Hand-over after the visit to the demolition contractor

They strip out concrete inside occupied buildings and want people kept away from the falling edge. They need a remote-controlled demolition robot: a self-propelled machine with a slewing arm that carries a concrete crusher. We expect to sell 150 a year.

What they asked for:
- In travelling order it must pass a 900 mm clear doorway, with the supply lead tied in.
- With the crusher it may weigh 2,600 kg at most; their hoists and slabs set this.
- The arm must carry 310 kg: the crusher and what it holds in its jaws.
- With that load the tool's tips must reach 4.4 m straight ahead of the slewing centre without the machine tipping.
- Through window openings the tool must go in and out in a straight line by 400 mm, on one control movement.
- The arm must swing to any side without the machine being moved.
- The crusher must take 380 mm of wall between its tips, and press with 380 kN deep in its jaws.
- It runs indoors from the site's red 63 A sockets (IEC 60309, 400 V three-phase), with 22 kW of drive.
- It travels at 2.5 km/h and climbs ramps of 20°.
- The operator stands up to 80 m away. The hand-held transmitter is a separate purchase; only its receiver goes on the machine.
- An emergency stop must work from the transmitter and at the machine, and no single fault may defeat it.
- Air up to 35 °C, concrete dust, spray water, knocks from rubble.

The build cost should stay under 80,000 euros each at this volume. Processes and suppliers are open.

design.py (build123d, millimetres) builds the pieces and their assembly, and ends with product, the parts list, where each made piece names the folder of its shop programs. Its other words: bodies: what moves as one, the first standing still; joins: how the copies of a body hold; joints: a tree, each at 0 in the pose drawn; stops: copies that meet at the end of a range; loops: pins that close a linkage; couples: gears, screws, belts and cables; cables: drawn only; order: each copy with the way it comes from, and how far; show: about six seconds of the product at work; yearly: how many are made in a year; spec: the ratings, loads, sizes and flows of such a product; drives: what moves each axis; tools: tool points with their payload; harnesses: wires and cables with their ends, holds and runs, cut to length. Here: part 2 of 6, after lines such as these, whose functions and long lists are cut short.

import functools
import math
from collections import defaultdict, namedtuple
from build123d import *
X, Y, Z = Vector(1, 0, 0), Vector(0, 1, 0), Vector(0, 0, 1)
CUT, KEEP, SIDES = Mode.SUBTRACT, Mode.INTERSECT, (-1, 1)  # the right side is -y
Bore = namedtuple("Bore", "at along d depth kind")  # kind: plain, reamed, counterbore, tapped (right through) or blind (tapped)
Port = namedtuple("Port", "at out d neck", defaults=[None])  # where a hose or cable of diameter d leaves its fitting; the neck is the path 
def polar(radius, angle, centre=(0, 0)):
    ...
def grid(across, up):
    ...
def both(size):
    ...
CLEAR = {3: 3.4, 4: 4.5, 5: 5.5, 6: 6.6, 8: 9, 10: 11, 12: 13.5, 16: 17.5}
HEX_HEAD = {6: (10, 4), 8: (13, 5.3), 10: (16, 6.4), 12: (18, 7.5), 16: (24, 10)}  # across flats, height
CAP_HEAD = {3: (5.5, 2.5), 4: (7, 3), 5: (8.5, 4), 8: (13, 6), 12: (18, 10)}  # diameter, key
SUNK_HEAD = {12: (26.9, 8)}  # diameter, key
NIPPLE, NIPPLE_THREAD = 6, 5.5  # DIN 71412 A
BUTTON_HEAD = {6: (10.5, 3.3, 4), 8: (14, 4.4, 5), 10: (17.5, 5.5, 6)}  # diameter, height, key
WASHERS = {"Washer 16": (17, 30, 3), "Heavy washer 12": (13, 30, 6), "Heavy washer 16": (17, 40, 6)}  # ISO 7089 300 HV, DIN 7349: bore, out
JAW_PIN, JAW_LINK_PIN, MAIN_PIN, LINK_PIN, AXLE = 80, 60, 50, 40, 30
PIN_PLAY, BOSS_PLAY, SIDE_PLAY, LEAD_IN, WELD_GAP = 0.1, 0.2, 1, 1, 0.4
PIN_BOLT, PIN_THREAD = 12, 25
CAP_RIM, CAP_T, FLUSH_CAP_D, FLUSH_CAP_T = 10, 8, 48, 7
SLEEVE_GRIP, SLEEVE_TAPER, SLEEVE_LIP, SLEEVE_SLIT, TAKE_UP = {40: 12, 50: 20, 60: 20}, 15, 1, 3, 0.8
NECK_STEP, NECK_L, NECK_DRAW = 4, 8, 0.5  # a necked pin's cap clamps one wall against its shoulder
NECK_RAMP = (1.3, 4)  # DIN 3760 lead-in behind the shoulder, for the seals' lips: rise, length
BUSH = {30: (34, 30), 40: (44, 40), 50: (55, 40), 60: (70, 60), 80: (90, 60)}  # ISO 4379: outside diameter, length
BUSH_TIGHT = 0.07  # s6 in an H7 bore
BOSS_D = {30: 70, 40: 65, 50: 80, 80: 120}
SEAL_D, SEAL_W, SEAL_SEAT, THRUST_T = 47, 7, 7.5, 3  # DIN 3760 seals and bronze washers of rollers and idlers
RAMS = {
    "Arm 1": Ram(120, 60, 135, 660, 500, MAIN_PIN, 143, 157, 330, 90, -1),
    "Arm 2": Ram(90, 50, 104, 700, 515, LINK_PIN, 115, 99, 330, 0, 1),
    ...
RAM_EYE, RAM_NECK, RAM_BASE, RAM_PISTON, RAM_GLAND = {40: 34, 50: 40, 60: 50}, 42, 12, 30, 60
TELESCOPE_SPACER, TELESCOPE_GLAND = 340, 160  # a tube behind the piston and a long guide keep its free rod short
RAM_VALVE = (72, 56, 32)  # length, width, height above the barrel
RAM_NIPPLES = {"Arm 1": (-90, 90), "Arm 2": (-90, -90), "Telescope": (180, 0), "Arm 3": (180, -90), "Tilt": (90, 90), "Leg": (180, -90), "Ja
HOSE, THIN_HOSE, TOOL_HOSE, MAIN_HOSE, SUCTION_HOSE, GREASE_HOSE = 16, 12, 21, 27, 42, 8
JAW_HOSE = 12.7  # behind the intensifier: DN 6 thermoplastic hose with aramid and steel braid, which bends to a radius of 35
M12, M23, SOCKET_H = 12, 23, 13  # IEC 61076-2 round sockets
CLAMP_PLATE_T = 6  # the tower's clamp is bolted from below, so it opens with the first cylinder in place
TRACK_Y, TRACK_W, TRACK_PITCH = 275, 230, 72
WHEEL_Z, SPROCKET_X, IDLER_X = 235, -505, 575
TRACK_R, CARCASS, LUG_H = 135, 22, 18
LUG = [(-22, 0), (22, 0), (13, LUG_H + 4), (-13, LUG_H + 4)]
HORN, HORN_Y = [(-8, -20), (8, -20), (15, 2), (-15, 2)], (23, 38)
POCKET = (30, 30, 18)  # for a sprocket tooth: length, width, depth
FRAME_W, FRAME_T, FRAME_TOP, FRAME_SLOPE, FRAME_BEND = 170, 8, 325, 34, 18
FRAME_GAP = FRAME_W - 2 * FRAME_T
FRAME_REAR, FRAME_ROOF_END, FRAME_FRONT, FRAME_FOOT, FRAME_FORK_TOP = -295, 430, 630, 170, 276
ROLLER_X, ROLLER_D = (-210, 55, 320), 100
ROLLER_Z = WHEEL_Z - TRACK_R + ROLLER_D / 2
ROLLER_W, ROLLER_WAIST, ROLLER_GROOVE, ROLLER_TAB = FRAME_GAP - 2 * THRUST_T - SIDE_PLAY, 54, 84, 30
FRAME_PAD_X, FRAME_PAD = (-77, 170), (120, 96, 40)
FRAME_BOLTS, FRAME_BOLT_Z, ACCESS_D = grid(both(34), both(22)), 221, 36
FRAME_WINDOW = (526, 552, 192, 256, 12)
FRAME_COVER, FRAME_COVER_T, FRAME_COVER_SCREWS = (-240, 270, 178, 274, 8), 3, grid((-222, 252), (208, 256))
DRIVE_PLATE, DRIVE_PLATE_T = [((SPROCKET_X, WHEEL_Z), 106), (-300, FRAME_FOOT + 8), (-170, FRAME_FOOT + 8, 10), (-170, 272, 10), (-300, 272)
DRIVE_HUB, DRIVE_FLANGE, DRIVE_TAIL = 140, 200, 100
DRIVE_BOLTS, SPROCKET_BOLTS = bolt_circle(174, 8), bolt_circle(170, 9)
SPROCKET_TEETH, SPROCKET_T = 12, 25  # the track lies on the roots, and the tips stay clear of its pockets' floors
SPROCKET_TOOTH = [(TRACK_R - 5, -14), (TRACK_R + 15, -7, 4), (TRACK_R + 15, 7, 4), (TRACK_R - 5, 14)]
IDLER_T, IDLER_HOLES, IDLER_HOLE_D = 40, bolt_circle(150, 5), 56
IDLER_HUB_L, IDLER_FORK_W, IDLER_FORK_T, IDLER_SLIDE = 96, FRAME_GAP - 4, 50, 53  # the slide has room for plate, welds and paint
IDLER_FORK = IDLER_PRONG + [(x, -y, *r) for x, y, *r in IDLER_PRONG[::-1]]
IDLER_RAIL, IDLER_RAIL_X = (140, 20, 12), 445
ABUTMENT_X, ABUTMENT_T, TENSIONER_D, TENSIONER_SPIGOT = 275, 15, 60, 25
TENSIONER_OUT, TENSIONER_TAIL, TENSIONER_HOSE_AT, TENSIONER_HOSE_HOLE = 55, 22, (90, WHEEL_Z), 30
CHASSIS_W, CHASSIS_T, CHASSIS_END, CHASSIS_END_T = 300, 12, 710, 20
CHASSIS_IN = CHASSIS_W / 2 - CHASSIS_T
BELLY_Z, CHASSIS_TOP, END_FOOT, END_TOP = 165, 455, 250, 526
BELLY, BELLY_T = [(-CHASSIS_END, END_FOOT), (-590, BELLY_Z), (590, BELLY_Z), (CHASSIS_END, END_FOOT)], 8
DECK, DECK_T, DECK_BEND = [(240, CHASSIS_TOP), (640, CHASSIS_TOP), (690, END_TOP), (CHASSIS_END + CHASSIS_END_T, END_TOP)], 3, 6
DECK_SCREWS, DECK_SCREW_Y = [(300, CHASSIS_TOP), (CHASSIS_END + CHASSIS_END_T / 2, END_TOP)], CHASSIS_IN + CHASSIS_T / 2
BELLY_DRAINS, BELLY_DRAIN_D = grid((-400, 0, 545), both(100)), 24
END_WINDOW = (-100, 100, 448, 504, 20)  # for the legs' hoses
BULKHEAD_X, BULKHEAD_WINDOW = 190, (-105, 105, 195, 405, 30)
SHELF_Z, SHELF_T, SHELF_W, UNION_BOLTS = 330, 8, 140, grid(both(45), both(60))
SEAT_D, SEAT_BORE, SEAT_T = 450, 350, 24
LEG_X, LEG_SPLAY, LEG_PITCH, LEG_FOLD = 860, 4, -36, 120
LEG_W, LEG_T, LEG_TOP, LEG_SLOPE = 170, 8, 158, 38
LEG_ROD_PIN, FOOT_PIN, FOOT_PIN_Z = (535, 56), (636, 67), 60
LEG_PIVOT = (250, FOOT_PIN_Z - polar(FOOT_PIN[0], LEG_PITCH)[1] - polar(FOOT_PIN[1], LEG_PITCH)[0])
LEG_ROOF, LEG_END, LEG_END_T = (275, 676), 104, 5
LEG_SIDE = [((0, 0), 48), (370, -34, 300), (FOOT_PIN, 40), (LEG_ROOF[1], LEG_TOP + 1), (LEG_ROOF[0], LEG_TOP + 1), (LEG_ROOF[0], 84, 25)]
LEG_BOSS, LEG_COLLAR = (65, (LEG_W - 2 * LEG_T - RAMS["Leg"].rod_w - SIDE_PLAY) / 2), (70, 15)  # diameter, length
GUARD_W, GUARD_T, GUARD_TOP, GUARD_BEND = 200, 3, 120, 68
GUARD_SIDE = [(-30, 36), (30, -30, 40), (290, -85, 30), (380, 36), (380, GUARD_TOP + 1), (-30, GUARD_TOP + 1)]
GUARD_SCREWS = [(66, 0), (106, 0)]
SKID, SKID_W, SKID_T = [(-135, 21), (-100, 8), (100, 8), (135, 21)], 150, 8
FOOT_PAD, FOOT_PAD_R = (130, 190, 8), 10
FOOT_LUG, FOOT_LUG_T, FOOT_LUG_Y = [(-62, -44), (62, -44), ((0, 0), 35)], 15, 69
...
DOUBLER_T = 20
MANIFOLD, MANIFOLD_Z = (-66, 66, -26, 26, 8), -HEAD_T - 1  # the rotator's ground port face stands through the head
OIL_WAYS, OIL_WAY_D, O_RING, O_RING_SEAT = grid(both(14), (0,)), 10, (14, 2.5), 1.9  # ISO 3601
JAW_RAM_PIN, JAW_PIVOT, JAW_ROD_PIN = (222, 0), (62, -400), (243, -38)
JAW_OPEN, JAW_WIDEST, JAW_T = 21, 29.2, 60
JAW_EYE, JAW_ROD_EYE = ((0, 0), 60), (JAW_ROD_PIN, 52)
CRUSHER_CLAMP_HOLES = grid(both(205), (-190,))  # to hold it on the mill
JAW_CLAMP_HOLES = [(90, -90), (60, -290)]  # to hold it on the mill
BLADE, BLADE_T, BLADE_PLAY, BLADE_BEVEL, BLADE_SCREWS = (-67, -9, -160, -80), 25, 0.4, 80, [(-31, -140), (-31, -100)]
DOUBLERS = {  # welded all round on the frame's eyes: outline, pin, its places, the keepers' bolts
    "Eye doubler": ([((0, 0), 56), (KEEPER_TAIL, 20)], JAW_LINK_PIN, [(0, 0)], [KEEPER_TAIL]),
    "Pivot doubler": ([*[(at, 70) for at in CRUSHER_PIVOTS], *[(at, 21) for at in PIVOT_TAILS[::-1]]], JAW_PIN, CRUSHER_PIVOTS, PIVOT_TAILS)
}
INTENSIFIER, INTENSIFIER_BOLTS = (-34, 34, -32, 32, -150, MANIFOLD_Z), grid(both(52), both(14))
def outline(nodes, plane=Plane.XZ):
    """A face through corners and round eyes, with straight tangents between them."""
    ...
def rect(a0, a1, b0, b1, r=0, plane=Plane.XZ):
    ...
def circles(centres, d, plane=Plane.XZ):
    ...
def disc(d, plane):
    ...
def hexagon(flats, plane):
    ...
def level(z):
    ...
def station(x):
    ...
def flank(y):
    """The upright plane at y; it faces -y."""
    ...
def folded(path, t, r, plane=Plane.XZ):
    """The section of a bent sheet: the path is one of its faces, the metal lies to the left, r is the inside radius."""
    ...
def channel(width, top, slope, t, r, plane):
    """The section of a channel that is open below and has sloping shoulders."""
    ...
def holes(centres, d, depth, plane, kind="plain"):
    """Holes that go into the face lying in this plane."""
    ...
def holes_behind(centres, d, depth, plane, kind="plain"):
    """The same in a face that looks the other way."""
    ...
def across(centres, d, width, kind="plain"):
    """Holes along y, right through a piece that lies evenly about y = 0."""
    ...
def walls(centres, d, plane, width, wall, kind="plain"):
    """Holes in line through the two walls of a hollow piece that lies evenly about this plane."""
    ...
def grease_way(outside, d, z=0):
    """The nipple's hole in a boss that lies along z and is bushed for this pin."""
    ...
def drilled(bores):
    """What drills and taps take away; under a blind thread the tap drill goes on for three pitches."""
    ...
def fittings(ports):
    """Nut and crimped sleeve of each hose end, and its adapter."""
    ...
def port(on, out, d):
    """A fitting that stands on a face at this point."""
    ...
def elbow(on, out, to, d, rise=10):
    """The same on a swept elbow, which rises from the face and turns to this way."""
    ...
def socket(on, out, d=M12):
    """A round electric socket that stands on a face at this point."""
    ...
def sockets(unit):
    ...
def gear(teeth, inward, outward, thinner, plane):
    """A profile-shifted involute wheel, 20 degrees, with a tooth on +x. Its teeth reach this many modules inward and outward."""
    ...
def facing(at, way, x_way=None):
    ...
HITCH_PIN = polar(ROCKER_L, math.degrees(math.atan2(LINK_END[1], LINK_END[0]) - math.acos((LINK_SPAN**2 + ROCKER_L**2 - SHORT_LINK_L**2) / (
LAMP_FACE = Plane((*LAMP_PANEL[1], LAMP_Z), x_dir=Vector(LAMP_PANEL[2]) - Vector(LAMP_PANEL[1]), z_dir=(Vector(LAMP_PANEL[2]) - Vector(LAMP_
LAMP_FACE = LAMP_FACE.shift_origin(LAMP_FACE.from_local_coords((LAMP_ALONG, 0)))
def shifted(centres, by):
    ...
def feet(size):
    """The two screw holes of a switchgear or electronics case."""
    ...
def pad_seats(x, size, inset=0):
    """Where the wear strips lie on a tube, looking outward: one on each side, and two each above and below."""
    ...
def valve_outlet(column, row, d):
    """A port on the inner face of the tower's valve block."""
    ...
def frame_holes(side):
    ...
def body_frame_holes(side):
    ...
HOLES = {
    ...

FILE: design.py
    "Baseplate": [
        *holes_behind(WELL_BOLTS, 16, BASE_BOSS - BASE_SEAT, level(BASE_SEAT), "tapped"),
        *holes_behind(FLOOR_BOLTS, 16, RING_THREAD, level(BASE_SEAT), "blind"),
        *holes([RING_ACCESS], RING_ACCESS_D, BASE_FLOOR - BASE_SEAT, level(BASE_FLOOR)),
        *holes(shifted(SLEW_BOLTS, SLEW_MOTOR_AT), 12, BASE_BOSS - BASE_Z, level(BASE_BOSS), "tapped"),
        *holes(UNION_FORK_BOLTS, 8, 16, level(BASE_BOSS), "blind"),
        *holes([(RAM_1_PIN[0], 0)], CLEAR[8], BASE_FLOOR - BASE_Z, level(BASE_FLOOR)),
        *holes(shifted(MOTOR_FEET, MOTOR_AT), 12, 24, level(PAD_Z), "blind"),
        *holes(TANK_BOLTS + VALVE_BOLTS, 10, 22, level(PAD_Z), "blind"),
        *holes(shifted(GREASE_PUMP_BOLTS, GREASE_PUMP_AT) + [(CABINET_AT[0] + x, CABINET_AT[1] - y) for x, y in CABINET_BOLTS], 8, 20, level(PAD_Z), "blind"),
        *holes(DRAINS, 8, BASE_FLOOR - BASE_Z, level(BASE_FLOOR)),
        *holes([WELL_DRAIN], WELL_DRAIN_D, BASE_BOSS - BASE_Z, level(BASE_BOSS)),
        *holes([TANK_DRAIN], TANK_DRAIN_HOLE, BASE_FLOOR - BASE_Z, level(BASE_FLOOR)),
        *holes([TEETH_GREASER], 10, BASE_BOSS - BASE_Z, level(BASE_BOSS), "tapped"),
        *walls([REAR_EYE], REAR_EYE_D, Plane.XZ, 2 * REAR_LUG_Y[1] + 12, REAR_LUG_Y[1] - REAR_LUG_Y[0] + 12),
        *holes(POSTS, 10, 22, level(BASE_RIM), "blind"),
        *across([J2], MAIN_PIN, 2 * ARM_EAR_Y[1]),
        *across([RAM_1_PIN], MAIN_PIN, 2 * RAM_EAR_Y[1]),
    ],
    "Filter flange": holes(FILTER_BOLTS, 8, 12, level(12), "tapped") + holes([(SENDER_AT[0] - FILTER_AT[0], SENDER_AT[1] - FILTER_AT[1])], SENDER_D, 12, level(12), "tapped"),
    "Cabinet": [
        *holes_behind([at for middle, size in DEVICES.values() for at in shifted(feet(size), middle)], 4, CABINET_T, level(0), "tapped"),
        *holes_behind(shifted(BOARD_HOLES, BOARD_AT), 3, CABINET_T, level(0), "tapped"),
    ],
    "Cabinet tab": holes([(0, 0)], 6, TAB_T, level(TAB_T), "tapped"),
    "Rear cabinet wall": holes_behind(shifted(VENT_SCREWS, VENTS[-1][1]), 4, CABINET_T, station(-CABINET_T / 2), "tapped"),
    "Front cabinet wall": holes(shifted(VENT_SCREWS, VENTS[1][1]), 4, CABINET_T, station(CABINET_T / 2), "tapped"),
    "Cabinet lid": holes(shifted(HANDLE_SCREWS, DEVICES["Main switch"][0]), 4, LID_T, level(LID_T), "tapped"),
    "Lid boss": holes([(0, 0)], 8, LID_BOSS_T, level(LID_BOSS_T), "tapped"),
    "Right body frame": body_frame_holes(-1),
    "Left body frame": body_frame_holes(1),
    "Hood": [bore for x, z in HOOD_SEATS for bore in holes(grid((x,), both(HOOD_SEAT_Y)), CLEAR[8], HOOD_WALL, level(z))],
    "Arm 1 side": across([RAM_2_PIN], LINK_PIN, ARM_1_T),
    "Front stop": across([RAM_2_PIN], LINK_PIN, STOP_T),
    "Arm 1 web": holes([(ARM_1_CLAMP_X - ARM_1_WEBS[1][0], 0)], 8, WEB_T, level(WEB_T / 2), "tapped"),
    "Arm 2 cheek": across([(0, 0), RAM_1_ROD_PIN], MAIN_PIN, CHEEK_T) + across([TELESCOPE_PIN], LINK_PIN, CHEEK_T),
    "Arm 2 lug": across([RAM_2_ROD_PIN], LINK_PIN, CHEEK_T),
    "Outer tube": [
        *across([TELESCOPE_PIN], LINK_PIN, OUTER_TUBE[0]),
        *[bore for seat in pad_seats(MOUTH_PAD_X, OUTER_TUBE) for bore in holes(PAD_HOLES, 8, OUTER_TUBE[2], seat, "tapped")],
        *walls(shifted(HOSE_EYE_BOLTS, HOSE_EYE_AT["arm 2"]), 8, Plane.XZ, OUTER_TUBE[0], OUTER_TUBE[2], "tapped"),
        *holes_behind(shifted(TELESCOPE_PORTS, (TELESCOPE_PIN[0], 0)), PORT_HOLE, OUTER_TUBE[2], level(TUBE_Z - OUTER_TUBE[1] / 2)),
    ],
    "Inner tube": [
        *across([TELESCOPE_ROD_PIN], LINK_PIN, INNER_TUBE[0]),
        *[bore for seat in pad_seats(TAIL_PAD_X, INNER_TUBE) for bore in holes(PAD_HOLES, PAD_SPIGOT[0], INNER_TUBE[2], seat, "reamed")],
    ],
    "Hose saddle": [
        bore for side, into in zip(SIDES, (holes, holes_behind)) for bore in into(shifted(HOSE_EYE_BOLTS, HOSE_EYE_AT["arm 2"]), CLEAR[8], SADDLE_T, flank(side * HOSE_EYE_Y))
    ],
    "Cradle": across([J4], MAIN_PIN, CHEEK_T) + across([RAM_3_PIN, TELESCOPE_ROD_PIN], LINK_PIN, CHEEK_T) + across(shifted(HOSE_EYE_BOLTS, HOSE_EYE_AT["cradle"]), 8, CHEEK_T, "tapped"),
    "Arm 3 side": across([TILT_RAM_PIN], LINK_PIN, ARM_3_T),
    "Arm 3 lug": across([RAM_3_ROD_PIN], LINK_PIN, ARM_3_LUG_T),
    "Curved link": across(LINK_BORES, LINK_PIN, LINK_T),
    "Hitch side": across([(0, 0)], MAIN_PIN, HITCH_T) + across([HITCH_PIN], LINK_PIN, HITCH_T),
    "Hitch plate": holes(shifted(HITCH_BOLTS, (TOOL_X, 0)), CLEAR[16], HITCH_T, level(0)),
    "Crusher head": holes(HEAD_BOLTS, CLEAR[16], HEAD_T, level(0)),
    "Crusher side": across(CRUSHER_CLAMP_HOLES, 8, CRUSHER_T),
    **{name: across(tails, 10, DOUBLER_T, "tapped") for name, (*_, tails) in DOUBLERS.items()},
    "Collar": holes(WIPER_SCREWS, 6, COLLAR_T, station(0), "tapped"),
    "Mouth pad": holes([*PAD_HOLES, (0, 0)], 8, PAD_T, level(0)),
    "Jaw": across(JAW_CLAMP_HOLES, 8, JAW_T),
    "Blade": holes(BLADE_SCREWS, 12, BLADE_T, level(BLADE_T), "tapped"),
    "Right lamp panel": holes(LAMP_SCREWS, 4, LAMP_PANEL_T, LAMP_FACE, "tapped") + holes(LAMP_PANEL_SCREWS, 6, LAMP_PANEL_T, flank(LAMP_PANEL[0][1]), "tapped"),
}
HOLES["Left lamp panel"] = [Bore(at - Y * (2 * at.Y), along - Y * (2 * along.Y), *rest) for at, along, *rest in HOLES["Right lamp panel"]]
GREASE_WAYS = {
    **{name: grease_way(BOSS_D[d], d) for name, d in (("Leg pivot boss", LINK_PIN), ("Link boss", LINK_PIN), ("Arm 1 boss", MAIN_PIN), ("Arm 3 boss", MAIN_PIN))},
    "Roller": grease_way(ROLLER_WAIST, AXLE),
    "Idler hub": grease_way(BOSS_D[AXLE], AXLE, IDLER_T / 2 + 13),
    "Outer tube": [bore for seat in pad_seats(MOUTH_PAD_X, OUTER_TUBE) for bore in holes([(0, 0)], NIPPLE, OUTER_TUBE[2], seat, "tapped")],
    "Jaw": [Bore(Vector(x, 0, z) + out * r, -out, NIPPLE, r - BUSH[d][0] / 2 + 1, "tapped") for ((x, z), r), d, out in ((JAW_EYE, JAW_PIN, Z), (JAW_ROD_EYE, JAW_LINK_PIN, X))],
}
HOLES.update({name: HOLES.get(name, []) + ways for name, ways in GREASE_WAYS.items()})
BLADE_HOLES = across(BLADE_SCREWS, CLEAR[12], JAW_T)
CRUSHER_BORES = {d: grid(both(x), (z,)) for d, (x, z) in ((JAW_LINK_PIN, JAW_RAM_PIN), (JAW_PIN, JAW_PIVOT))}

# Tapped holes of bought units and turned pieces

THREADS = {
    "Travel motor": holes_behind(DRIVE_BOLTS, 10, 22, flank(FRAME_W / 2), "tapped"),
    "Travel hub": holes(SPROCKET_BOLTS, 8, 18, flank(SPROCKET_T / 2), "tapped"),
    "Chassis valve block": holes_behind(BASE_VALVE_BOLTS, 8, 16, level(BASE_VALVE[4]), "blind"),
    "Leg barrel": holes(GUARD_SCREWS, 10, 16, level(GUARD_TOP - GUARD_T), "blind"),
    "Slew motor shaft": holes_behind([(0, 0)], PIN_BOLT, PIN_THREAD, level(0), "blind"),
    "Bell housing": holes(PUMP_BOLTS, 12, 20, station(BELL_L), "blind") + holes_behind(MOTOR_BOLTS, 16, 30, station(0), "tapped"),
    "Oil cooler": holes_behind(COOLER_BOLTS, 8, 14, station(GRILLE_X + GRILLE_T), "blind"),
    "Clamp plate": holes([(0, 0)], 8, CLAMP_PLATE_T, level(CLAMP_PLATE_T), "tapped"),
    "Rotator housing": holes(HITCH_BOLTS, 16, 26, level(0), "tapped"),
    "Rotator flange": holes_behind(HEAD_BOLTS, 16, 24, level(0), "tapped") + holes_behind(INTENSIFIER_BOLTS, 10, 20, level(MANIFOLD_Z), "blind"),
}

# Hose ports of the bought units, each in its unit's frame

TRAVEL_PORTS = [port((x, 165, 0), Y, HOSE) for x in both(20)]
CHASSIS_LINES = {"pressure": (-18, 375, TOOL_HOSE), "return": (18, 375, TOOL_HOSE), "load sense": (26, 404, THIN_HOSE)}
UNION_LOWER_PORTS = [port((UNION_D / 2, y, z), X, d) for y, z, d in CHASSIS_LINES.values()]
UNION_UPPER_PORTS = {
    line: port((*polar(UNION_NECK / 2, UNION_PORT_TURNS[k]), z), Vector(polar(1, UNION_PORT_TURNS[k])), CHASSIS_LINES[line][2])
    for line, k, z in (("pressure", 0, SUCTION_Z), ("return", 1, CHASSIS_RETURN_Z), ("load sense", 1, CHASSIS_SENSE_Z))
}
SLEW_PORTS = [port((0, y, SLEW_MOTOR_H), Z, HOSE) for y in both(20)]
PUMP_PORTS = {
    "Suction stub": port((PUMP_BLOCK_X, 8, SUCTION_Z - MOTOR_AT[2]), -X, SUCTION_HOSE),
    "chassis": port((PUMP_BLOCK_X, -49, SUCTION_Z - MOTOR_AT[2]), -X, TOOL_HOSE),
    "pressure": port((38, -PUMP_W / 2, -30), -Y, MAIN_HOSE),
    "sense": port((78, -PUMP_W / 2, -72), -Y, THIN_HOSE),
    "Drain stub": elbow((38, -PUMP_W / 2, 20), -Y, Vector(-2, -6, -3), HOSE),
}
COOLER_PORTS = [elbow((GRILLE_X + GRILLE_T + COOLER_DEEP / 2, y, COOLER[3]), Z, X.rotate(Axis.Y, -slope), MAIN_HOSE, rise) for y, slope, rise in ((-236, 0, 34), (-30, 30, 74))]
STEM_PORT = elbow((0, 0, PORT_STEM), Z, X, THIN_HOSE, 2)
FILTER_PORT, TENSIONER_PORT = elbow((0, 50, 24), Y, -X, MAIN_HOSE, 18), port((-TENSIONER_TAIL, 0, 0), -X, THIN_HOSE)
STUB_SEATS = {"Suction stub": facing((SUCTION_X, TANK_Y[1], SUCTION_Z), Y, X), "Drain stub": facing((TANK_SIDE[1][0], *DRAIN_AT), X)}
STUB_PORTS = {"Suction stub": elbow((0, 0, 0), Z, X + Z, SUCTION_HOSE, 24), "Drain stub": port((0, 0, 4), Z, HOSE)}
ARM_LINES = {"Tool": TOOL_HOSE, "Tilt": HOSE, "Arm 3": HOSE, "Arm 2": HOSE, "Telescope": THIN_HOSE, "Turn": THIN_HOSE}
ARM_OUTLETS = {  # column and row of the right and the left hose
    "Tool": ((0, 1), (0, 0)), "Tilt": ((1, 1), (1, 0)), "Arm 3": ((2, 2), (1, 2)), "Arm 2": ((2, 1), (2, 0)), "Telescope": ((3, 1), (3, 0)), "Turn": ((3, 3), (3, 2)),
}
VALVE_PORTS = {
    **{name: [valve_outlet(*place, d) for place in ARM_OUTLETS[name]] for name, d in ARM_LINES.items()},
    **{name: [port((x, y, VALVE[5]), Z, HOSE) for y in (-248, -210)] for name, x in (("Slew", 205), ("Arm 1", 255))},
}
VALVE_FEEDS = {
    "chassis": port((VALVE[0], -242, CHASSIS_RETURN_Z), -X, TOOL_HOSE),
    "chassis sense": port((VALVE[0], -242, CHASSIS_SENSE_Z), -X, THIN_HOSE),
    "sense": port((175, VALVE[3], 724), Y, THIN_HOSE),
    "pressure": valve_outlet(0, 2, MAIN_HOSE),
    "return": port((118, -235, VALVE[5]), Z, MAIN_HOSE),
}
BASE_VALVE_PORTS = {
    "feed": [port((BASE_VALVE[0], y, z), -X, d) for y, z, d in CHASSIS_LINES.values()],
    "tracks": [port((BASE_VALVE[0], y, 225), -X, HOSE) for y in (-50, -22, 22, 50)],
    "tensioners": [port((BASE_VALVE[0], y, 255), -X, THIN_HOSE) for y in both(56)],
    "rear legs": [port((BASE_VALVE[0], y, 285), -X, THIN_HOSE) for y in (-44, -20, 20, 44)],
    "front legs": [port((BASE_VALVE[1], y, 285), X, THIN_HOSE) for y in (-44, -20, 20, 44)],
}
INTENSIFIER_PORTS = [[port((side * 17, side * y, INTENSIFIER[4]), -Z, JAW_HOSE) for y in both(14)] for side in (1, -1)]
MOTOR_GLAND = Port(Vector(-200 - GLAND_H, -20, 200), -X, LEAD_D)
GREASE_PORTS = {"Grease pump": port((-42, 0, 24), -X, GREASE_HOSE), "Grease elbow": port((0, 8, 24), Y, GREASE_HOSE)}
ROTATOR_PORTS = {line: [port((-28, side * 160, z), -X.rotate(Axis.Y, 25), ARM_LINES[line]) for side in SIDES] for line, z in (("Tool", 28), ("Turn", -8))}

SOCKETS = {
    "Oil cooler": [socket((GRILLE_X + 35, COOLER[1], 926), Y)],
    "Stop button contacts": [socket((0, 0, -47), -Z)],
    "Oil sender": [socket((*polar(12, 210), 12), Vector(polar(1, 210)))],
    "Work lamp": [socket((0, 0, -48), -Z)],
    "Grease pump": [socket((-42, 15, 72), -X)],
    "Radio receiver": [socket((x, 0, MODULES["Radio receiver"][1][2]), Z) for x in (0, -30)],
    "Valve driver": [socket((20, 0, MODULES["Valve driver"][1][2]), Z), socket((-75, 15, 19), -X, M23)],
    "Tower valve block": [socket((300, -240, VALVE[5]), Z, M23)],
    "Rotary union spindle": [socket((*polar(UNION_NECK / 2, UNION_PORT_TURNS[1]), 693), Vector(polar(1, UNION_PORT_TURNS[1])))],
    "Rotary union body": [socket((UNION_D / 2, 0, 430), X)],
    "Chassis valve block": [socket((BASE_VALVE[0], 0, 335), -X)],
}


def ram_ports(name):
    """The two ports on a cylinder's load-holding valve."""
    ram = RAMS[name]
    d, high = {"Leg": THIN_HOSE, "Jaw": JAW_HOSE}.get(name, HOSE), ram.tube / 2 + RAM_VALVE[2] / 2
    if name == "Jaw":
        ports = [port((ram.valve_x + RAM_VALVE[0], y, high), X, d) for y in both(14)]
    else:
        ports = [port((ram.valve_x + RAM_VALVE[0] * (ram.port_way > 0), y, high + 16 * (name == "Leg")), X * ram.port_way, d) for y in both(14)]
    return [Port(at.rotate(Axis.X, ram.valve_roll), out.rotate(Axis.X, ram.valve_roll), d) for at, out, d, _ in ports]


# Standard parts

def make_hex_bolt(d, length):
    flats, high = HEX_HEAD[d]
    with BuildPart() as bolt:
        extrude(hexagon(flats, level(0)), high)
        revolve(outline([(0, 0), (flats, 0), (flats, high - flats * 0.28), (flats * 0.48, high), (0, high)]), mode=KEEP)
        revolve(outline([(0, -length), (d / 2 - 0.6, -length), (d / 2, 0.6 - length), (d / 2, 0), (0, 0)]))
    return bolt.part


def make_cap_screw(d, length):
    head, key = CAP_HEAD[d]
    with BuildPart() as screw:
        revolve(outline([(0, -length), (d / 2, -length), (d / 2, 0), (head / 2, 0), (head / 2, 0.9 * d), (head / 2 - 0.1 * d, d), (0, d)]))
        extrude(hexagon(key, level(d)), -0.55 * d, mode=CUT)
    return screw.part


def make_button_screw(d, length):
    head, high, key = BUTTON_HEAD[d]
    with BuildPart() as screw:
        revolve(outline([(0, -length), (d / 2, -length), (d / 2, 0), (head / 2, 0), (head / 2, 0.15 * high), (0.4 * head, 0.62 * high), (0.62 * key, high), (0, high)]))
        extrude(hexagon(key, level(high)), -0.6 * high, mode=CUT)
    return screw.part

def make_sunk_screw(d, length):
    head, key = SUNK_HEAD[d]
    with BuildPart() as screw:
        revolve(outline([(0, -length), (d / 2, -length), (d / 2, (d - head) / 2), (head / 2, 0), (0, 0)]))
        extrude(hexagon(key, level(0)), -0.36 * d, mode=CUT)
    return screw.part


def make_set_screw(d, length):
    with BuildPart() as screw:
        revolve(outline([(0, -length), (0.35 * d, -length), (d / 2, 0.15 * d - length), (d / 2, 0), (0, 0)]))
        extrude(hexagon(d / 2, level(0)), -0.6 * d, mode=CUT)
    return screw.part


def make_dowel():
    with BuildPart() as dowel:
        extrude(disc(DOWEL_D, level(0)), DOWEL_L)
        chamfer(dowel.edges().filter_by(GeomType.CIRCLE), DOWEL_D / 10)
    return dowel.part


@functools.cache
def make_nipple():
    with BuildPart() as nipple:
        revolve(outline([(0, -NIPPLE_THREAD), (NIPPLE / 2, -NIPPLE_THREAD), (NIPPLE / 2, 3), (2.3, 5.5), (3.25, 8), (2, 10.5), (0, 10.5)]))
        extrude(hexagon(7, level(0)), 3)
    return nipple.part


def make_ring(bore, outside, thick):
    with BuildPart() as ring:
        revolve(rect(bore / 2, outside / 2, -thick, 0))
    return ring.part


def make_washer(name):
    bore, outside, thick = WASHERS[name]
    with BuildPart() as washer:
        revolve(rect(bore / 2, outside / 2, 0, thick))
    return washer.part


def make_access_plug():
    r = RING_ACCESS_D / 2 + 0.04
    with BuildPart() as plug:
        revolve(outline([(0, -12), (r - LEAD_IN, -12), (r, -8), (r, 0), (r + 3, 0), (r + 3, 2), (r - 2, 2), (r - 2, -10), (0, -10)]))
    return plug.part


def make_o_ring():
    with BuildPart() as ring:
        Torus(sum(O_RING) / 2, O_RING[1] / 2)
    return ring.part


def make_bush(d, length=None):
    outside, length = BUSH[d][0] + BUSH_TIGHT, length or BUSH[d][1]
    with BuildPart() as bush:
        revolve(outline([(d / 2, -length), (outside / 2 - 0.4, -length), (outside / 2, LEAD_IN - length), (outside / 2, 0), (d / 2, 0)]))
    return bush.part


def make_standoff(d, flats, length, stud=0):
    with BuildPart() as standoff:
        extrude(hexagon(flats, level(0)), length)
        extrude(disc(d, level(length)), -2.2 * d, mode=CUT)
        if stud:
            extrude(disc(d, level(0)), -stud)
        else:
            extrude(disc(d, level(0)), 2.2 * d, mode=CUT)
    return standoff.part


def make_gland(bore):
    with BuildPart() as gland:
        revolve(outline([(0, -12), (16, -12), (16, 0), (16, 12), (19, 12), (19, GLAND_H, 7), (0, GLAND_H)]))
        extrude(hexagon(40, level(0)), 6)
        extrude(hexagon(40, level(12)), 9)
        extrude(disc(bore, level(0)), GLAND_H, both=True, mode=CUT)
    return gland.part


def make_gland_nut():
    with BuildPart() as nut:
        extrude(hexagon(40, level(0)), -6)
        extrude(disc(32, level(0)), -6, mode=CUT)
    return nut.part


def make_grommet():
    with BuildPart() as grommet:
        revolve(rect(LEAD_HOLE_D / 2 - 4, LEAD_HOLE_D / 2 + 4, -GRILLE_T - 3, 3, 1.5))
        revolve(rect(LEAD_HOLE_D / 2, LEAD_HOLE_D, -GRILLE_T, 0), mode=CUT)
    return grommet.part


# Pivots

def pin_threads(length):
    return [Bore(Z * (side * length / 2), Z * -side, PIN_BOLT, PIN_THREAD, "blind") for side in SIDES]


def taper_radius(d, depth):
    """Of an expanding pin's cone, this far from its end."""
    return d / 2 - SLEEVE_LIP - (SLEEVE_GRIP[d] - depth) * math.tan(math.radians(SLEEVE_TAPER))


def tapered_end(d):
    """Radius and depth of each corner of the end of an expanding pin."""
    return [(taper_radius(d, 0), 0), ((d - PIN_PLAY) / 2, SLEEVE_GRIP[d] + (SLEEVE_LIP - PIN_PLAY / 2) / math.tan(math.radians(SLEEVE_TAPER)))]


def plain_end(d):
    return [((d - PIN_PLAY) / 2 - LEAD_IN, 0), ((d - PIN_PLAY) / 2, LEAD_IN)]


def necked_end(d):
    r = (d - PIN_PLAY) / 2
    return [(r - NECK_STEP - LEAD_IN, NECK_DRAW), (r - NECK_STEP, NECK_DRAW + LEAD_IN), (r - NECK_STEP, NECK_L), (r - NECK_RAMP[0], NECK_L), (r, NECK_L + NECK_RAMP[1])]


def make_pin(d, length, low=plain_end, high=None):
    high = high or low
    corners = [(r, depth - length / 2) for r, depth in low(d)] + [(r, length / 2 - depth) for r, depth in high(d)[::-1]]
    with BuildPart() as pin:
        revolve(outline([(0, corners[0][1]), *corners, (0, corners[-1][1])]))
        add(drilled(pin_threads(length)), mode=CUT)
    return pin.part


def make_sleeve(d):
    """It slips into its hole, and the taper then spreads it."""
    grip, r = SLEEVE_GRIP[d], (d - PIN_PLAY) / 2
    with BuildPart() as sleeve:
        revolve(outline([(taper_radius(d, grip), -grip), (r, -grip), (r, TAKE_UP), (taper_radius(d, -TAKE_UP), TAKE_UP)]))
        extrude(rect(*both(SLEEVE_SLIT / 2), 0, d, 0, level(0)), grip, both=True, mode=CUT)
    return sleeve.part


def make_flush_cap():
    head, hole = SUNK_HEAD[PIN_BOLT][0] / 2, CLEAR[PIN_BOLT] / 2
    with BuildPart() as cap:
        revolve(outline([(hole, 0), (FLUSH_CAP_D / 2, 0), (FLUSH_CAP_D / 2, FLUSH_CAP_T), (head, FLUSH_CAP_T), (hole, FLUSH_CAP_T + hole - head)]))
    return cap.part


def make_cap(d):
    with BuildPart() as cap:
        extrude(disc(d + 2 * CAP_RIM, level(0)), CAP_T)
        extrude(disc(CLEAR[PIN_BOLT], level(0)), CAP_T, mode=CUT)
    return cap.part


def make_boss(outside, bore, length, bores=()):
    with BuildPart() as boss:
        Cylinder(outside / 2, length)
        Hole(bore / 2)
        chamfer(boss.edges().filter_by(GeomType.CIRCLE), LEAD_IN / 2)
        for hole in drilled(bores):
            add(hole, mode=CUT)
    return boss.part


def make_plate(nodes, thick, bores=()):
    with BuildPart() as plate:
        extrude(outline(nodes), thick / 2, both=True)
        for hole in drilled(bores):
            add(hole, mode=CUT)
    return plate.part


# Cylinders

def ram_eye(width, way, pin, greased):
    """Its nipple points this many degrees from the cylinder's axis."""
    out = X.rotate(Axis.Y, -greased)
    with BuildPart() as eye:
        extrude(disc(2 * RAM_EYE[pin], Plane.XZ), width / 2, both=True)
        extrude(disc(pin + 10, station(0)), way * RAM_NECK)
        add(facing(out * (RAM_EYE[pin] - 1), out) * make_nipple())
        extrude(disc(pin, Plane.XZ), width, both=True, mode=CUT)
    return eye.part


def ram_room(name):
    """From the base pin to the oil."""
    return RAM_NECK + RAM_BASE + TELESCOPE_SPACER * (name == "Telescope")


def make_barrel(name):
    ram, (long, wide, high) = RAMS[name], RAM_VALVE
    r, room, guide = ram.tube / 2, ram_room(name), TELESCOPE_GLAND if name == "Telescope" else RAM_GLAND
    front = min(room + RAM_PISTON + ram.stroke + guide, ram.closed - RAM_NECK - 6 - 32 * (name == "Jaw"))
    with BuildPart() as barrel:
        revolve(outline([(RAM_NECK, 0), (front, 0), (front, r - 5, 2), (front - 14, r - 5), (front - 14, r), (RAM_NECK, r, 8)]), Axis.X)
        add(ram_eye(ram.base_w, 1, ram.pin, RAM_NIPPLES[name][0]))
        upright, deck = Plane.XZ.rotated((ram.valve_roll, 0, 0)), Plane.XY.rotated((ram.valve_roll, 0, 0))
        if name != "Telescope":
            top = GUARD_TOP - GUARD_T if name == "Leg" else r + high
            extrude(rect(ram.valve_x, ram.valve_x + long, -wide / 2, wide / 2, 4, deck), top)
            add(fittings(ram_ports(name)))
        else:
            x, y = TELESCOPE_PORTS[1]
            extrude(rect(x - 17, x + 17, *both(y + 15), 4, deck), PORT_FACE)
            extrude(circles(TELESCOPE_PORTS, PORT_THREAD[0], deck.offset(PORT_FACE)), -PORT_THREAD[1] - 2, mode=CUT)
        if name not in ("Telescope", "Leg", "Jaw"):  # steel pipe to the rod side
            extrude(circles([(front - 40, 0)], 26, deck), r + 18)
            extrude(disc(10, Plane(upright.from_local_coords((ram.valve_x + long, r + 7)), z_dir=X)), front - 40 - ram.valve_x - long)
        extrude(disc(ram.bore, station(room)), RAM_PISTON + ram.stroke, mode=CUT)
        extrude(disc(ram.rod + PIN_PLAY, station(room)), front, mode=CUT)
        if name == "Telescope":
            extrude(disc(ram.bore, station(RAM_NECK + RAM_BASE)), TELESCOPE_SPACER - RAM_BASE, mode=CUT)
            extrude(circles([(room / 2, 0)], 6, deck), r, mode=CUT)  # the spacer tube's vent
        if name == "Leg":
            add(drilled(THREADS["Leg barrel"]), mode=CUT)
    return barrel.part


def make_rod(name):
    ram = RAMS[name]
    tail = ram_room(name) - ram.closed
    with BuildPart() as rod:
        extrude(disc(ram.bore - PIN_PLAY, station(tail)), RAM_PISTON)
        extrude(disc(ram.rod, station(tail)), -tail - RAM_NECK)
        if name == "Jaw":  # a fork, and a sleeve that shields the rod
            revolve(outline([(-78, 0), (30, 0), (30, 68, 30), (-160, 68), (-160, 63), (-78, 63)]), Axis.X)
            extrude(disc(2 * RAM_EYE[JAW_LINK_PIN], Plane.XZ), ram.rod_w / 2, both=True)
            for side in SIDES:
                extrude(rect(-60, 60, -70, 70, 0, flank(side * ram.rod_w / 2)), -side * 10, mode=CUT)
            extrude(rect(-62, 60, -70, 70), JAW_T / 2 + 2, both=True, mode=CUT)
            extrude(disc(JAW_LINK_PIN, Plane.XZ), ram.rod_w, both=True, mode=CUT)
        else:
            add(ram_eye(ram.rod_w, -1, ram.pin, RAM_NIPPLES[name][1]))
    return rod.part


# Track units

def track_links():
    """Where each link lies on the track's inner face, z outward."""
    half = (IDLER_X - SPROCKET_X) // 2
    run = [Pos(x, 0, 0) for x in range(-half, half, TRACK_PITCH)]
    bow = [Pos(half, 0, 0) * Rot(0, turn, 0) for turn in range(0, 180, 360 // SPROCKET_TEETH)]
    return [Rot(0, turn, 0) * place * Pos(0, 0, TRACK_R) for turn in (0, 180) for place in run + bow]


def make_track():
    half, (long, wide, deep) = (IDLER_X - SPROCKET_X) / 2, POCKET
    with BuildPart() as link:
        for side in SIDES:
            extrude(outline(shifted(LUG, (side * 9, CARCASS - 4)), flank(side * TRACK_W / 2)), side * (TRACK_W / 2 - 8))
            extrude(outline(HORN, flank(side * HORN_Y[1])), side * (HORN_Y[1] - HORN_Y[0]))
    with BuildPart() as track:
        extrude(outline([((x, 0), TRACK_R + CARCASS) for x in both(half)]), TRACK_W / 2, both=True)
        extrude(outline([((x, 0), TRACK_R) for x in both(half)]), TRACK_W, both=True, mode=CUT)
        with Locations(*track_links()):
            add(link.part)
            Box(long, wide, 2 * deep, mode=CUT)
    return track.part


def make_track_frame(side):
    tabs = [node for x in ROLLER_X for node in ((x - 46, FRAME_FOOT, 10), ((x, ROLLER_Z), ROLLER_TAB), (x + 46, FRAME_FOOT, 10))]
    fork = [(FRAME_FRONT, FRAME_FOOT, 24), (FRAME_FRONT, FRAME_FORK_TOP, 24), (FRAME_ROOF_END, FRAME_FORK_TOP)]
    with BuildPart() as frame:
        extrude(channel(FRAME_W, FRAME_TOP, FRAME_SLOPE, FRAME_T, FRAME_BEND, station(FRAME_REAR)), FRAME_FRONT - FRAME_REAR)
        extrude(outline([(FRAME_REAR, FRAME_FOOT), *tabs, *fork, (FRAME_ROOF_END, FRAME_TOP + 1), (FRAME_REAR, FRAME_TOP + 1)]), FRAME_W, both=True, mode=KEEP)
        extrude(rect(*FRAME_WINDOW), FRAME_W, both=True, mode=CUT)
        for x in FRAME_PAD_X:
            extrude(circles(shifted(FRAME_BOLTS, (x, FRAME_BOLT_Z)), ACCESS_D), -side * FRAME_W, mode=CUT)
        extrude(circles([TENSIONER_HOSE_AT], TENSIONER_HOSE_HOLE), side * FRAME_W, mode=CUT)
        add(drilled(frame_holes(side)), mode=CUT)
    return frame.part


def make_frame_cover():
    with BuildPart() as cover:
        extrude(rect(*FRAME_COVER), FRAME_COVER_T / 2, both=True)
        extrude(circles(FRAME_COVER_SCREWS, CLEAR[8]), FRAME_COVER_T, both=True, mode=CUT)
    return cover.part


def make_drive_plate():
    with BuildPart() as plate:
        extrude(outline(DRIVE_PLATE), DRIVE_PLATE_T / 2, both=True)
        extrude(circles([(SPROCKET_X, WHEEL_Z)], DRIVE_TAIL + 1), DRIVE_PLATE_T, both=True, mode=CUT)
        add(drilled(HOLES["Drive plate"]), mode=CUT)
    return plate.part


def make_travel_motor():
    inner = FRAME_W / 2
    with BuildPart() as motor:
        revolve(outline([(0, -40), (50, -40), (50, inner - 22), (DRIVE_FLANGE / 2, inner - 22), (DRIVE_FLANGE / 2, inner), (DRIVE_TAIL / 2, inner), (DRIVE_TAIL / 2, 165, 8), (0, 165)], Plane.XY), Axis.Y)
        add(fittings(TRAVEL_PORTS))
        add(drilled(THREADS["Travel motor"]), mode=CUT)
    return motor.part


def make_travel_hub():
    seat, seal = SPROCKET_T / 2, FRAME_W / 2 - 23
    with BuildPart() as hub:
        section = [(0, -90), (DRIVE_HUB / 2 - 0.2, -90, 14), (DRIVE_HUB / 2 - 0.2, seat), (DRIVE_FLANGE / 2, seat), (DRIVE_FLANGE / 2, seat + 18), (76, seat + 18), (76, seal), (50.05, seal), (50.05, -41), (0, -41)]
        revolve(outline(section, Plane.XY), Axis.Y)
        for z in both(38):  # oil plugs
            extrude(hexagon(9, Plane((0, -90, z), z_dir=Y)), 5, mode=CUT)
        add(drilled(THREADS["Travel hub"]), mode=CUT)
    return hub.part


def make_sprocket():
    with BuildPart() as sprocket:
        extrude(disc(2 * TRACK_R, Plane.XZ), SPROCKET_T / 2, both=True)
        extrude([Rot(0, turn, 0) * outline(SPROCKET_TOOTH) for turn in range(0, 360, 360 // SPROCKET_TEETH)], SPROCKET_T / 2, both=True)
        fillet([edge for edge in sprocket.edges().filter_by(Axis.Y) if edge.center().length < TRACK_R + 1], 3)
        extrude(disc(DRIVE_HUB, Plane.XZ), SPROCKET_T, both=True, mode=CUT)
        add(drilled(HOLES["Sprocket"]), mode=CUT)
    return sprocket.part


def make_hub(name, outside, length):
    with BuildPart() as hub:
        Cylinder(outside / 2, length)
        for side in SIDES:
            extrude(disc(SEAL_D, level(side * length / 2)), -side * SEAL_SEAT, mode=CUT)
        chamfer([edge for edge in hub.edges().filter_by(GeomType.CIRCLE) if abs(edge.center().Z) > length / 2 - 1], LEAD_IN / 2)
        Hole(BUSH[AXLE][0] / 2)
        if name == "Roller":
            revolve(rect(ROLLER_WAIST / 2, ROLLER_D, *both(ROLLER_GROOVE / 2)), mode=CUT)
        add(drilled(HOLES[name]), mode=CUT)
    return hub.part


def make_idler():
    with BuildPart() as idler:
        Cylinder(TRACK_R, IDLER_T)
        Hole((BOSS_D[AXLE] + WELD_GAP) / 2)
        with Locations(IDLER_HOLES):
            Hole(IDLER_HOLE_D / 2)
    return idler.part


def make_idler_fork():
    with BuildPart() as fork:
        extrude(outline(IDLER_FORK, Plane.XY), IDLER_FORK_T / 2, both=True)
        add(drilled(HOLES["Idler fork"]), mode=CUT)
    return fork.part


def make_idler_rail():
    with BuildPart() as rail:
        Box(*IDLER_RAIL)
    return rail.part


def make_abutment():
    with BuildPart() as abutment:
        extrude(rect(*both(FRAME_GAP / 2 - WELD_GAP / 2), -32, 44, 0, station(0)), -ABUTMENT_T)
        extrude(disc(TENSIONER_SPIGOT + 0.5, station(0)), -ABUTMENT_T, mode=CUT)
    return abutment.part


def make_tensioner():
    reach, r = IDLER_X + IDLER_FORK[0][0] - ABUTMENT_X, TENSIONER_D / 2
    with BuildPart() as tensioner:
        ram = [(reach, 0), (reach, 18), (reach - TENSIONER_OUT, 18), (reach - TENSIONER_OUT, r, 3)]
        revolve(outline([(-TENSIONER_TAIL, 0), *ram, (0, r), (0, TENSIONER_SPIGOT / 2), (-TENSIONER_TAIL, TENSIONER_SPIGOT / 2, 2)]), Axis.X)
        add(fittings([TENSIONER_PORT]))
    return tensioner.part


# Chassis

def make_chassis_side():
    _, low, high, _ = DECK
    half = [BELLY[2], BELLY[3], (CHASSIS_END, END_TOP), (*high, DECK_BEND), (*low, DECK_BEND + DECK_T)]
    with BuildPart() as side:
        extrude(outline(half + [(-x, *rest) for x, *rest in half[::-1]]), CHASSIS_T / 2, both=True)
        extrude(circles([(SPROCKET_X, WHEEL_Z)], DRIVE_TAIL + 6) + circles([TENSIONER_HOSE_AT], TENSIONER_HOSE_HOLE), CHASSIS_T, both=True, mode=CUT)
        add(drilled(HOLES["Chassis side"]), mode=CUT)
    return side.part


def make_belly():
    with BuildPart() as belly:
        extrude(folded(BELLY, BELLY_T, FRAME_BEND), CHASSIS_IN, both=True)
        extrude(circles(BASE_VALVE_BOLTS, CLEAR[8], level(BELLY_Z)) + circles(BELLY_DRAINS, BELLY_DRAIN_D, level(BELLY_Z)), BELLY_T, mode=CUT)
    return belly.part


def make_chassis_end():
    with BuildPart() as end:
        extrude(rect(*both(CHASSIS_W / 2), END_FOOT, END_TOP, 0, station(0)), CHASSIS_END_T)
        extrude(rect(*END_WINDOW, station(0)), CHASSIS_END_T, mode=CUT)
        add(drilled(HOLES["Chassis end"]), mode=CUT)
    return end.part


def make_bulkhead():
    with BuildPart() as bulkhead:
        extrude(rect(*both(CHASSIS_IN), BELLY_Z + BELLY_T, CHASSIS_TOP, 0, station(0)), CHASSIS_T / 2, both=True)
        extrude(rect(*BULKHEAD_WINDOW, station(0)), CHASSIS_T, both=True, mode=CUT)
    return bulkhead.part


def make_union_shelf():
    with BuildPart() as shelf:
        extrude(rect(*both(SHELF_W / 2), *both(CHASSIS_IN), 0, level(0)), -SHELF_T)
        add(drilled(HOLES["Union shelf"]), mode=CUT)
    return shelf.part


def ring_seat_blank(thick):
    with BuildPart() as blank:
        extrude(disc(SEAT_D, level(0)), thick)
        extrude(disc(SEAT_BORE, level(0)), thick, mode=CUT)
    return blank.part


def make_ring_seat():
    with BuildPart() as seat:
        add(ring_seat_blank(SEAT_T))
        add(drilled(HOLES["Ring seat"]), mode=CUT)
    return seat.part


def make_frame_pad():
    with BuildPart() as pad:
        extrude(rect(*both(FRAME_PAD[0] / 2), *both(FRAME_PAD[1] / 2), 12), FRAME_PAD[2] / 2, both=True)
        add(drilled(HOLES["Frame pad"]), mode=CUT)
    return pad.part


def make_deck():
    with BuildPart() as deck:
        extrude(folded(DECK, DECK_T, DECK_BEND), CHASSIS_W / 2 + 5, both=True)
        extrude(disc(RING_D, level(CHASSIS_TOP)), DECK_T, mode=CUT)  # the way in for the outer ring's bolts
        for x, z in DECK_SCREWS:
            extrude(circles(grid((x,), both(DECK_SCREW_Y)), CLEAR[6], level(z)), DECK_T, mode=CUT)
    return deck.part


def make_chassis_valve():
    x0, x1, y0, y1, z0, z1 = BASE_VALVE
    with BuildPart() as valve:
        extrude(rect(x0, x1, y0, y1, 6, level(z0)), z1 - z0)
        extrude(circles(grid(range(x0 + 55, x1, 35), both(45)), 30, level(z1)), 50)  # coils
        extrude(rect(x0, x0 + 34, *both(40), 4, level(z1)), 107)  # inlet section
        seat = Plane((x0 + 25, y1, BASE_VALVE_PORTS["tensioners"][0].at.Z), z_dir=Y)  # cartridge of the reducing valve
        extrude(hexagon(27, seat), 12)
        extrude(disc(20, seat), 36)
        add(fittings([p for ports in BASE_VALVE_PORTS.values() for p in ports]))
        add(sockets("Chassis valve block"))
        add(drilled(THREADS["Chassis valve block"]), mode=CUT)
    return valve.part


# Outriggers

def make_bracket_back():
    with BuildPart() as back:
        extrude(rect(*both(BRACKET_W / 2), END_FOOT - 8, BRACKET_TOP + 8, 8, station(0)), BRACKET_BACK_T)
        add(drilled(HOLES["Bracket back"]), mode=CUT)
    return back.part


def make_bracket_deck():
    splay = math.radians(LEG_SPLAY)
    half = [(x, BRACKET_RIB_Y / math.cos(splay) - x * math.tan(splay)) for x in (BRACKET_FRONT, BRACKET_BACK + BRACKET_BACK_T)]
    with BuildPart() as deck:
        extrude(outline(half + [(x, -y) for x, y in half[::-1]], level(0)), BRACKET_T / 2, both=True)
        add(drilled(HOLES["Bracket deck"]), mode=CUT)
    return deck.part


def make_bracket_rib():
    splay = math.radians(LEG_SPLAY)
    back = (BRACKET_BACK + BRACKET_BACK_T - BRACKET_RIB_Y * math.sin(splay)) / math.cos(splay)
    with BuildPart() as rib:
        extrude(rect(back, CHEEK_W / 2, END_FOOT, BRACKET_TOP), BRACKET_T / 2, both=True)
    return rib.part


def make_bracket_cheek(bores):
    with BuildPart() as cheek:
        extrude(outline(BRACKET_CHEEK), CHEEK_T / 2, both=True)
        extrude(circles([LEG_PIVOT], BOSS_D[LINK_PIN] + WELD_GAP), CHEEK_T, both=True, mode=CUT)
        add(drilled(bores), mode=CUT)
    return cheek.part


def make_bracket_cover():
    with BuildPart() as cover:
        extrude(rect(*both(BRACKET_RIB_Y), END_FOOT - 4, BRACKET_TOP + 4, 10, station(0)), BRACKET_COVER_T)
        extrude(circles(BRACKET_SCREWS, CLEAR[6], station(0)), BRACKET_COVER_T, mode=CUT)
    return cover.part


def make_leg():
    with BuildPart() as leg:
        extrude(channel(LEG_W, LEG_TOP, LEG_SLOPE, LEG_T, FRAME_BEND, station(0)), 2 * FOOT_PIN[0], both=True)
        extrude(outline(LEG_SIDE), LEG_W, both=True, mode=KEEP)
        add(drilled(HOLES["Leg"]), mode=CUT)
    return leg.part


def make_leg_collar():
    with BuildPart() as collar:
        extrude(disc(LEG_COLLAR[0], Plane.XZ), LEG_COLLAR[1] / 2, both=True)
        add(drilled(HOLES["Leg collar"]), mode=CUT)
    return collar.part


def make_leg_end():
    half, top = (LEG_W - LEG_T) / 2, LEG_TOP - LEG_T / 2
    side = [(half, LEG_END), (half, top - LEG_SLOPE + 2, FRAME_BEND), (half - LEG_SLOPE + 2, top, FRAME_BEND)]
    with BuildPart() as end:
        extrude(outline(side + [(-y, *rest) for y, *rest in side[::-1]], station(0)), LEG_END_T)
    return end.part


def make_leg_guard():
    with BuildPart() as guard:
        half = GUARD_W / 2
        extrude(folded([(half, -GUARD_TOP), (half, GUARD_TOP), (-half, GUARD_TOP), (-half, -GUARD_TOP)], GUARD_T, GUARD_BEND, station(0)), FOOT_PIN[0], both=True)
        extrude(outline(GUARD_SIDE), GUARD_W, both=True, mode=KEEP)
        extrude(circles(GUARD_SCREWS, CLEAR[10], level(GUARD_TOP)), -GUARD_T, mode=CUT)
    return guard.part


def make_skid():
    with BuildPart() as skid:
        extrude(folded(SKID, SKID_T, FRAME_BEND, station(0)), SKID_W / 2, both=True)
    return skid.part


def make_foot_lug():
    with BuildPart() as lug:
        extrude(outline(FOOT_LUG), FOOT_LUG_T / 2, both=True)
        add(drilled(HOLES["Foot lug"]), mode=CUT)
    return lug.part


def make_foot_pad():
    with BuildPart() as pad:
        extrude(rect(*both(FOOT_PAD[0] / 2), *both(FOOT_PAD[1] / 2), FOOT_PAD_R, level(0)), FOOT_PAD[2])
    return pad.part


# Slew

def make_inner_ring():
    with BuildPart() as ring:
        extrude(disc(RING_RACE, level(0)), RING_H)
        extrude(disc(RING_RACE + 16, level(22)), 16)  # the row of balls
        extrude(gear(RING_TEETH, 0.85, 1.25, -BACKLASH, level(0)), RING_H, mode=CUT)
        extrude(circles(RING_INNER_BOLTS, CLEAR[16], level(0)), RING_H, mode=CUT)
    return ring.part


def make_outer_ring():
    with BuildPart() as ring:
        extrude(disc(RING_D, level(RING_STEP)), RING_H)
        extrude(disc(RING_RACE + PIN_PLAY, level(RING_STEP)), RING_H, mode=CUT)
        extrude(disc(RING_RACE + 16.2, level(21.95)), 16.1, mode=CUT)
        extrude(circles(RING_OUTER_BOLTS, CLEAR[16], level(RING_STEP)), RING_H, mode=CUT)
    return ring.part


def splines(play=0):
    """Corners of the splined section."""
    half = SPLINE_W / 2 - play
    spline = [(SLEW_SHAFT / 2 - 1, -half), (SPLINE_D / 2 - play, -half), (SPLINE_D / 2 - play, half), (SLEW_SHAFT / 2 - 1, half)]
    return [tuple(Vector(corner).rotate(Axis.Z, 360 * k / SPLINES))[:2] for k in range(SPLINES) for corner in spline]


def make_pinion():
    root = MODULE * (PINION_TEETH / 2 + TOOTH_SHIFT - 1.25)
    with BuildPart() as pinion:
        extrude(gear(PINION_TEETH, 1.25, 1, BACKLASH, level(0)), PINION_H)
        fillet([edge for edge in pinion.edges().filter_by(Axis.Z) if math.hypot(edge.center().X, edge.center().Y) < root + 1], ROOT_R)
        extrude(disc(SLEW_SHAFT, level(0)), PINION_H, mode=CUT)
        extrude(outline(splines(), level(0)), PINION_H, mode=CUT)
    return pinion.part


def make_slew_motor():
    spigot = SLEW_SPIGOT / 2 - 0.1
    with BuildPart() as motor:
        revolve(outline([(27.55, -14), (spigot, -14, 1), (spigot, 0), (SLEW_FLANGE / 2, 0), (SLEW_FLANGE / 2, 16, 2), (51, 16), (51, 95), (47, 95), (47, 105), (52, 105), (52, SLEW_MOTOR_H, 8), (0, SLEW_MOTOR_H), (0, 70), (27.55, 70)]))
        add(fittings(SLEW_PORTS))
        extrude(circles(SLEW_BOLTS, CLEAR[12], level(0)), 16, mode=CUT)
    return motor.part


def make_slew_shaft():
    with BuildPart() as shaft:
        extrude(disc(SLEW_SHAFT - 0.02, level(0)), PINION_H)
        extrude(disc(55, level(PINION_H)), BASE_BOSS + 69 - PINION_Z - PINION_H)
        extrude(outline(splines(0.02), level(0)), PINION_H)
        add(drilled(THREADS["Slew motor shaft"]), mode=CUT)
    return shaft.part


def make_union_body():
    with BuildPart() as body:
        extrude(rect(*both(60), *both(74), 12, level(SHELF_Z)), 12)
        extrude(disc(UNION_D, level(SHELF_Z)), RING_Z - SHELF_Z)
        extrude(rect(0, UNION_D / 2, *both(38), 3, level(355)), 62)
        add(fittings(UNION_LOWER_PORTS))
        add(sockets("Rotary union body"))
        extrude(disc(UNION_NECK + 13, level(SHELF_Z + 20)), 10.2, mode=CUT)
        extrude(disc(UNION_NECK + PIN_PLAY, level(SHELF_Z + 20)), RING_Z, mode=CUT)
        extrude(circles(UNION_BOLTS, CLEAR[8], level(SHELF_Z)), 12, mode=CUT)
    return body.part


def make_union_spindle():
    with BuildPart() as spindle:
        extrude(disc(UNION_NECK, level(SHELF_Z + 20.1)), UNION_TOP - SHELF_Z - 20.1)
        for side in SIDES:
            extrude(rect(*both(UNION_NECK), BASE_BOSS - 2, BASE_BOSS + UNION_FORK_T + 2, 0, flank(side * UNION_FLATS / 2)), -side * UNION_NECK, mode=CUT)
        extrude(disc(UNION_NECK + 12, level(SHELF_Z + 20.1)), 10)  # thrust collar
        add(fittings(UNION_UPPER_PORTS.values()))
        add(sockets("Rotary union spindle"))
    return spindle.part


def make_union_fork():
    with BuildPart() as fork:
        extrude(rect(*UNION_FORK, level(0)), UNION_FORK_T)
        extrude(rect(-UNION_NECK / 2 - 2, UNION_NECK, *both(UNION_FLATS / 2 + 0.2), 4, level(0)), UNION_FORK_T, mode=CUT)
        extrude(circles(UNION_FORK_BOLTS, CLEAR[8], level(0)), UNION_FORK_T, mode=CUT)
    return fork.part


def make_centre_seal():
    with BuildPart() as seal:
        revolve(rect(UNION_NECK / 2, BASE_CENTRE_D / 2, 0, CENTRE_SEAL_T), revolution_arc=180)
    return seal.part


def make_grease_elbow():
    with BuildPart() as elbow:
        extrude(rect(*both(8), *both(8), 2, level(0)), 32)
        extrude(disc(10, level(0)), -10)
        add(fittings([GREASE_PORTS["Grease elbow"]]))
    return elbow.part


# Baseplate

def plan_body(z, high, inset, draft, corner):
    """The body's plan, drawn in by inset at height z, rising with this draft."""
    lean = high * math.tan(math.radians(draft))
    with BuildPart() as body:
        half = PLAN_W / 2 - inset
        extrude(outline([(-half, z), (half, z), (half - lean, z + high), (lean - half, z + high)], station(0)), PLAN_W, both=True)
        for x, r, seam in ((0, PLAN_REAR - inset, 0), (PLAN_FRONT - PLAN_FRONT_R, PLAN_FRONT_R - inset, 180)):
            beyond = Pos(x, 0, 0) * Rot(0, 0, seam + 100) * outline([(r, z), (2 * r, z), (2 * r, z + high), (r - lean, z + high)])
            revolve(beyond, Axis((x, 0, 0), Z), 160, mode=CUT)
        fillet([edge for edge in body.edges() if abs(edge.center().Z - z - high / 2) < high / 4], corner)
    return body.part


def ear(nodes, y0, y1, side):
    """A cast ear: it is thicker toward the parting by its draft and its milling stock."""
    top = BASE_Z + 220
    lean = (top - BASE_Z) * math.tan(math.radians(1))
    with BuildPart() as lug:
        extrude(outline([(side * y, z) for y, z in ((y0 - 2 - lean, BASE_Z), (y1 + 2 + lean, BASE_Z), (y1 + 2, top), (y0 - 2, top))], station(0)), PLAN_REAR, both=True)
        extrude(outline(nodes), PLAN_W, both=True, mode=KEEP)
    return lug.part

@functools.cache
def base_casting(stock=0):
    """The baseplate as the pattern forms it, with this much stock on its pads."""
    with BuildPart() as base:
        add(plan_body(BASE_Z, BUMPER_TOP - BASE_Z, BASE_INSET, BASE_DRAFT, PLAN_CORNER - BASE_INSET))
        room = plan_body(BASE_FLOOR, BUMPER_TOP - BASE_Z, BASE_INSET + BASE_WALL, -1.5, PLAN_CORNER - BASE_INSET - BASE_WALL + 4)
        add(room.fillet(8, room.edges().group_by(Axis.Z)[0]), mode=CUT)
        extrude(outline([(-2 * PLAN_REAR, BASE_RIM), (BUMPER_X[0], BASE_RIM), (BUMPER_X[1], BUMPER_TOP), (-2 * PLAN_REAR, BUMPER_TOP)]), PLAN_W, both=True, mode=CUT)
        extrude(rect(BASE_NOTCH_X, PLAN_REAR, *both(ARM_EAR_Y[1] - 8), 12, level(BASE_Z)), BUMPER_TOP - BASE_Z, taper=-BASE_DRAFT, mode=CUT)
        extrude(rect(BASE_NOTCH_X, PLAN_REAR, *both(ARM_EAR_Y[1] + 40), 12, level(EAR_STEP - 4)), BUMPER_TOP - BASE_Z, taper=-10, mode=CUT)
        extrude(rect(*HOSE_BAY, level(BASE_Z)), BASE_FLOOR - BASE_Z, taper=-BASE_DRAFT, mode=CUT)
        with BuildSketch(level(BASE_BOSS)):  # a well for the ring's bolts, under the motor and the tank
            Circle(BASE_BOSS_D / 2)
            split(bisect_by=station(BASE_WELL_X), keep=Keep.BOTTOM)
        extrude(amount=BASE_FLOOR - BASE_BOSS, taper=-20, mode=CUT)
        extrude(outline([(at, WELL_DRAIN_D) for at in ((0, 0), WELL_DRAIN)], level(BASE_BOSS)), BASE_FLOOR - BASE_BOSS, taper=-20, mode=CUT)  # a gutter to its drain
        seat, lip, rim = BASE_SEAT - stock, BASE_SEAT - REGISTER_H, (RING_D + PIN_PLAY) / 2
        section = [(BASE_SEAT_BORE / 2, seat), (rim - 1.2 * stock, seat), (rim - stock, lip), (rim + REGISTER_W, lip), (rim + REGISTER_W + 4, BASE_Z), (BASE_SEAT_BORE / 2 - 4, BASE_Z)]
        revolve(outline(section))
        extrude(rect(BASE_INSET - PLAN_REAR, BASE_INSET - PLAN_REAR + BASE_WALL, *both(GATE[0] / 2), 0, level(BASE_Z)), GATE[1])  # the stump of the ingate
        for x, y, z in {tuple(bore.at) for bore in HOLES["Baseplate"] if bore.at.Z in (PAD_Z, BASE_RIM)}:
            top = POST_D / 2 if z == BASE_RIM else PAD_R
            with Locations((x, y, BASE_BOSS)):
                Cone(top + (z - BASE_BOSS) * PAD_LEAN, top - stock * PAD_LEAN, z + stock - BASE_BOSS, align=(Align.CENTER, Align.CENTER, Align.MIN))
        for side in SIDES:
            add([ear(ARM_EAR, *ARM_EAR_Y, side), ear(RAM_EAR, *RAM_EAR_Y, side), ear(GIRDER, *GIRDER_Y, side), ear(REAR_LUG, *REAR_LUG_Y, side)])
    return base.part


def lifting_eyes():
    y0, y1, *rest = LIFTING_EYE
    return [Solid.extrude(rect(*sorted((side * y0, side * y1)), *rest, station(400)), X * 130) for side in SIDES]


def girder_pockets(top=GIRDER_POCKET_TOP):
    x0, x1, y0, y1, corner = GIRDER_POCKET
    return [Solid.extrude_taper(rect(x0, x1, *sorted((side * y0, side * y1)), corner, level(BASE_Z)), Z * (top - BASE_Z), BASE_DRAFT) for side in SIDES]
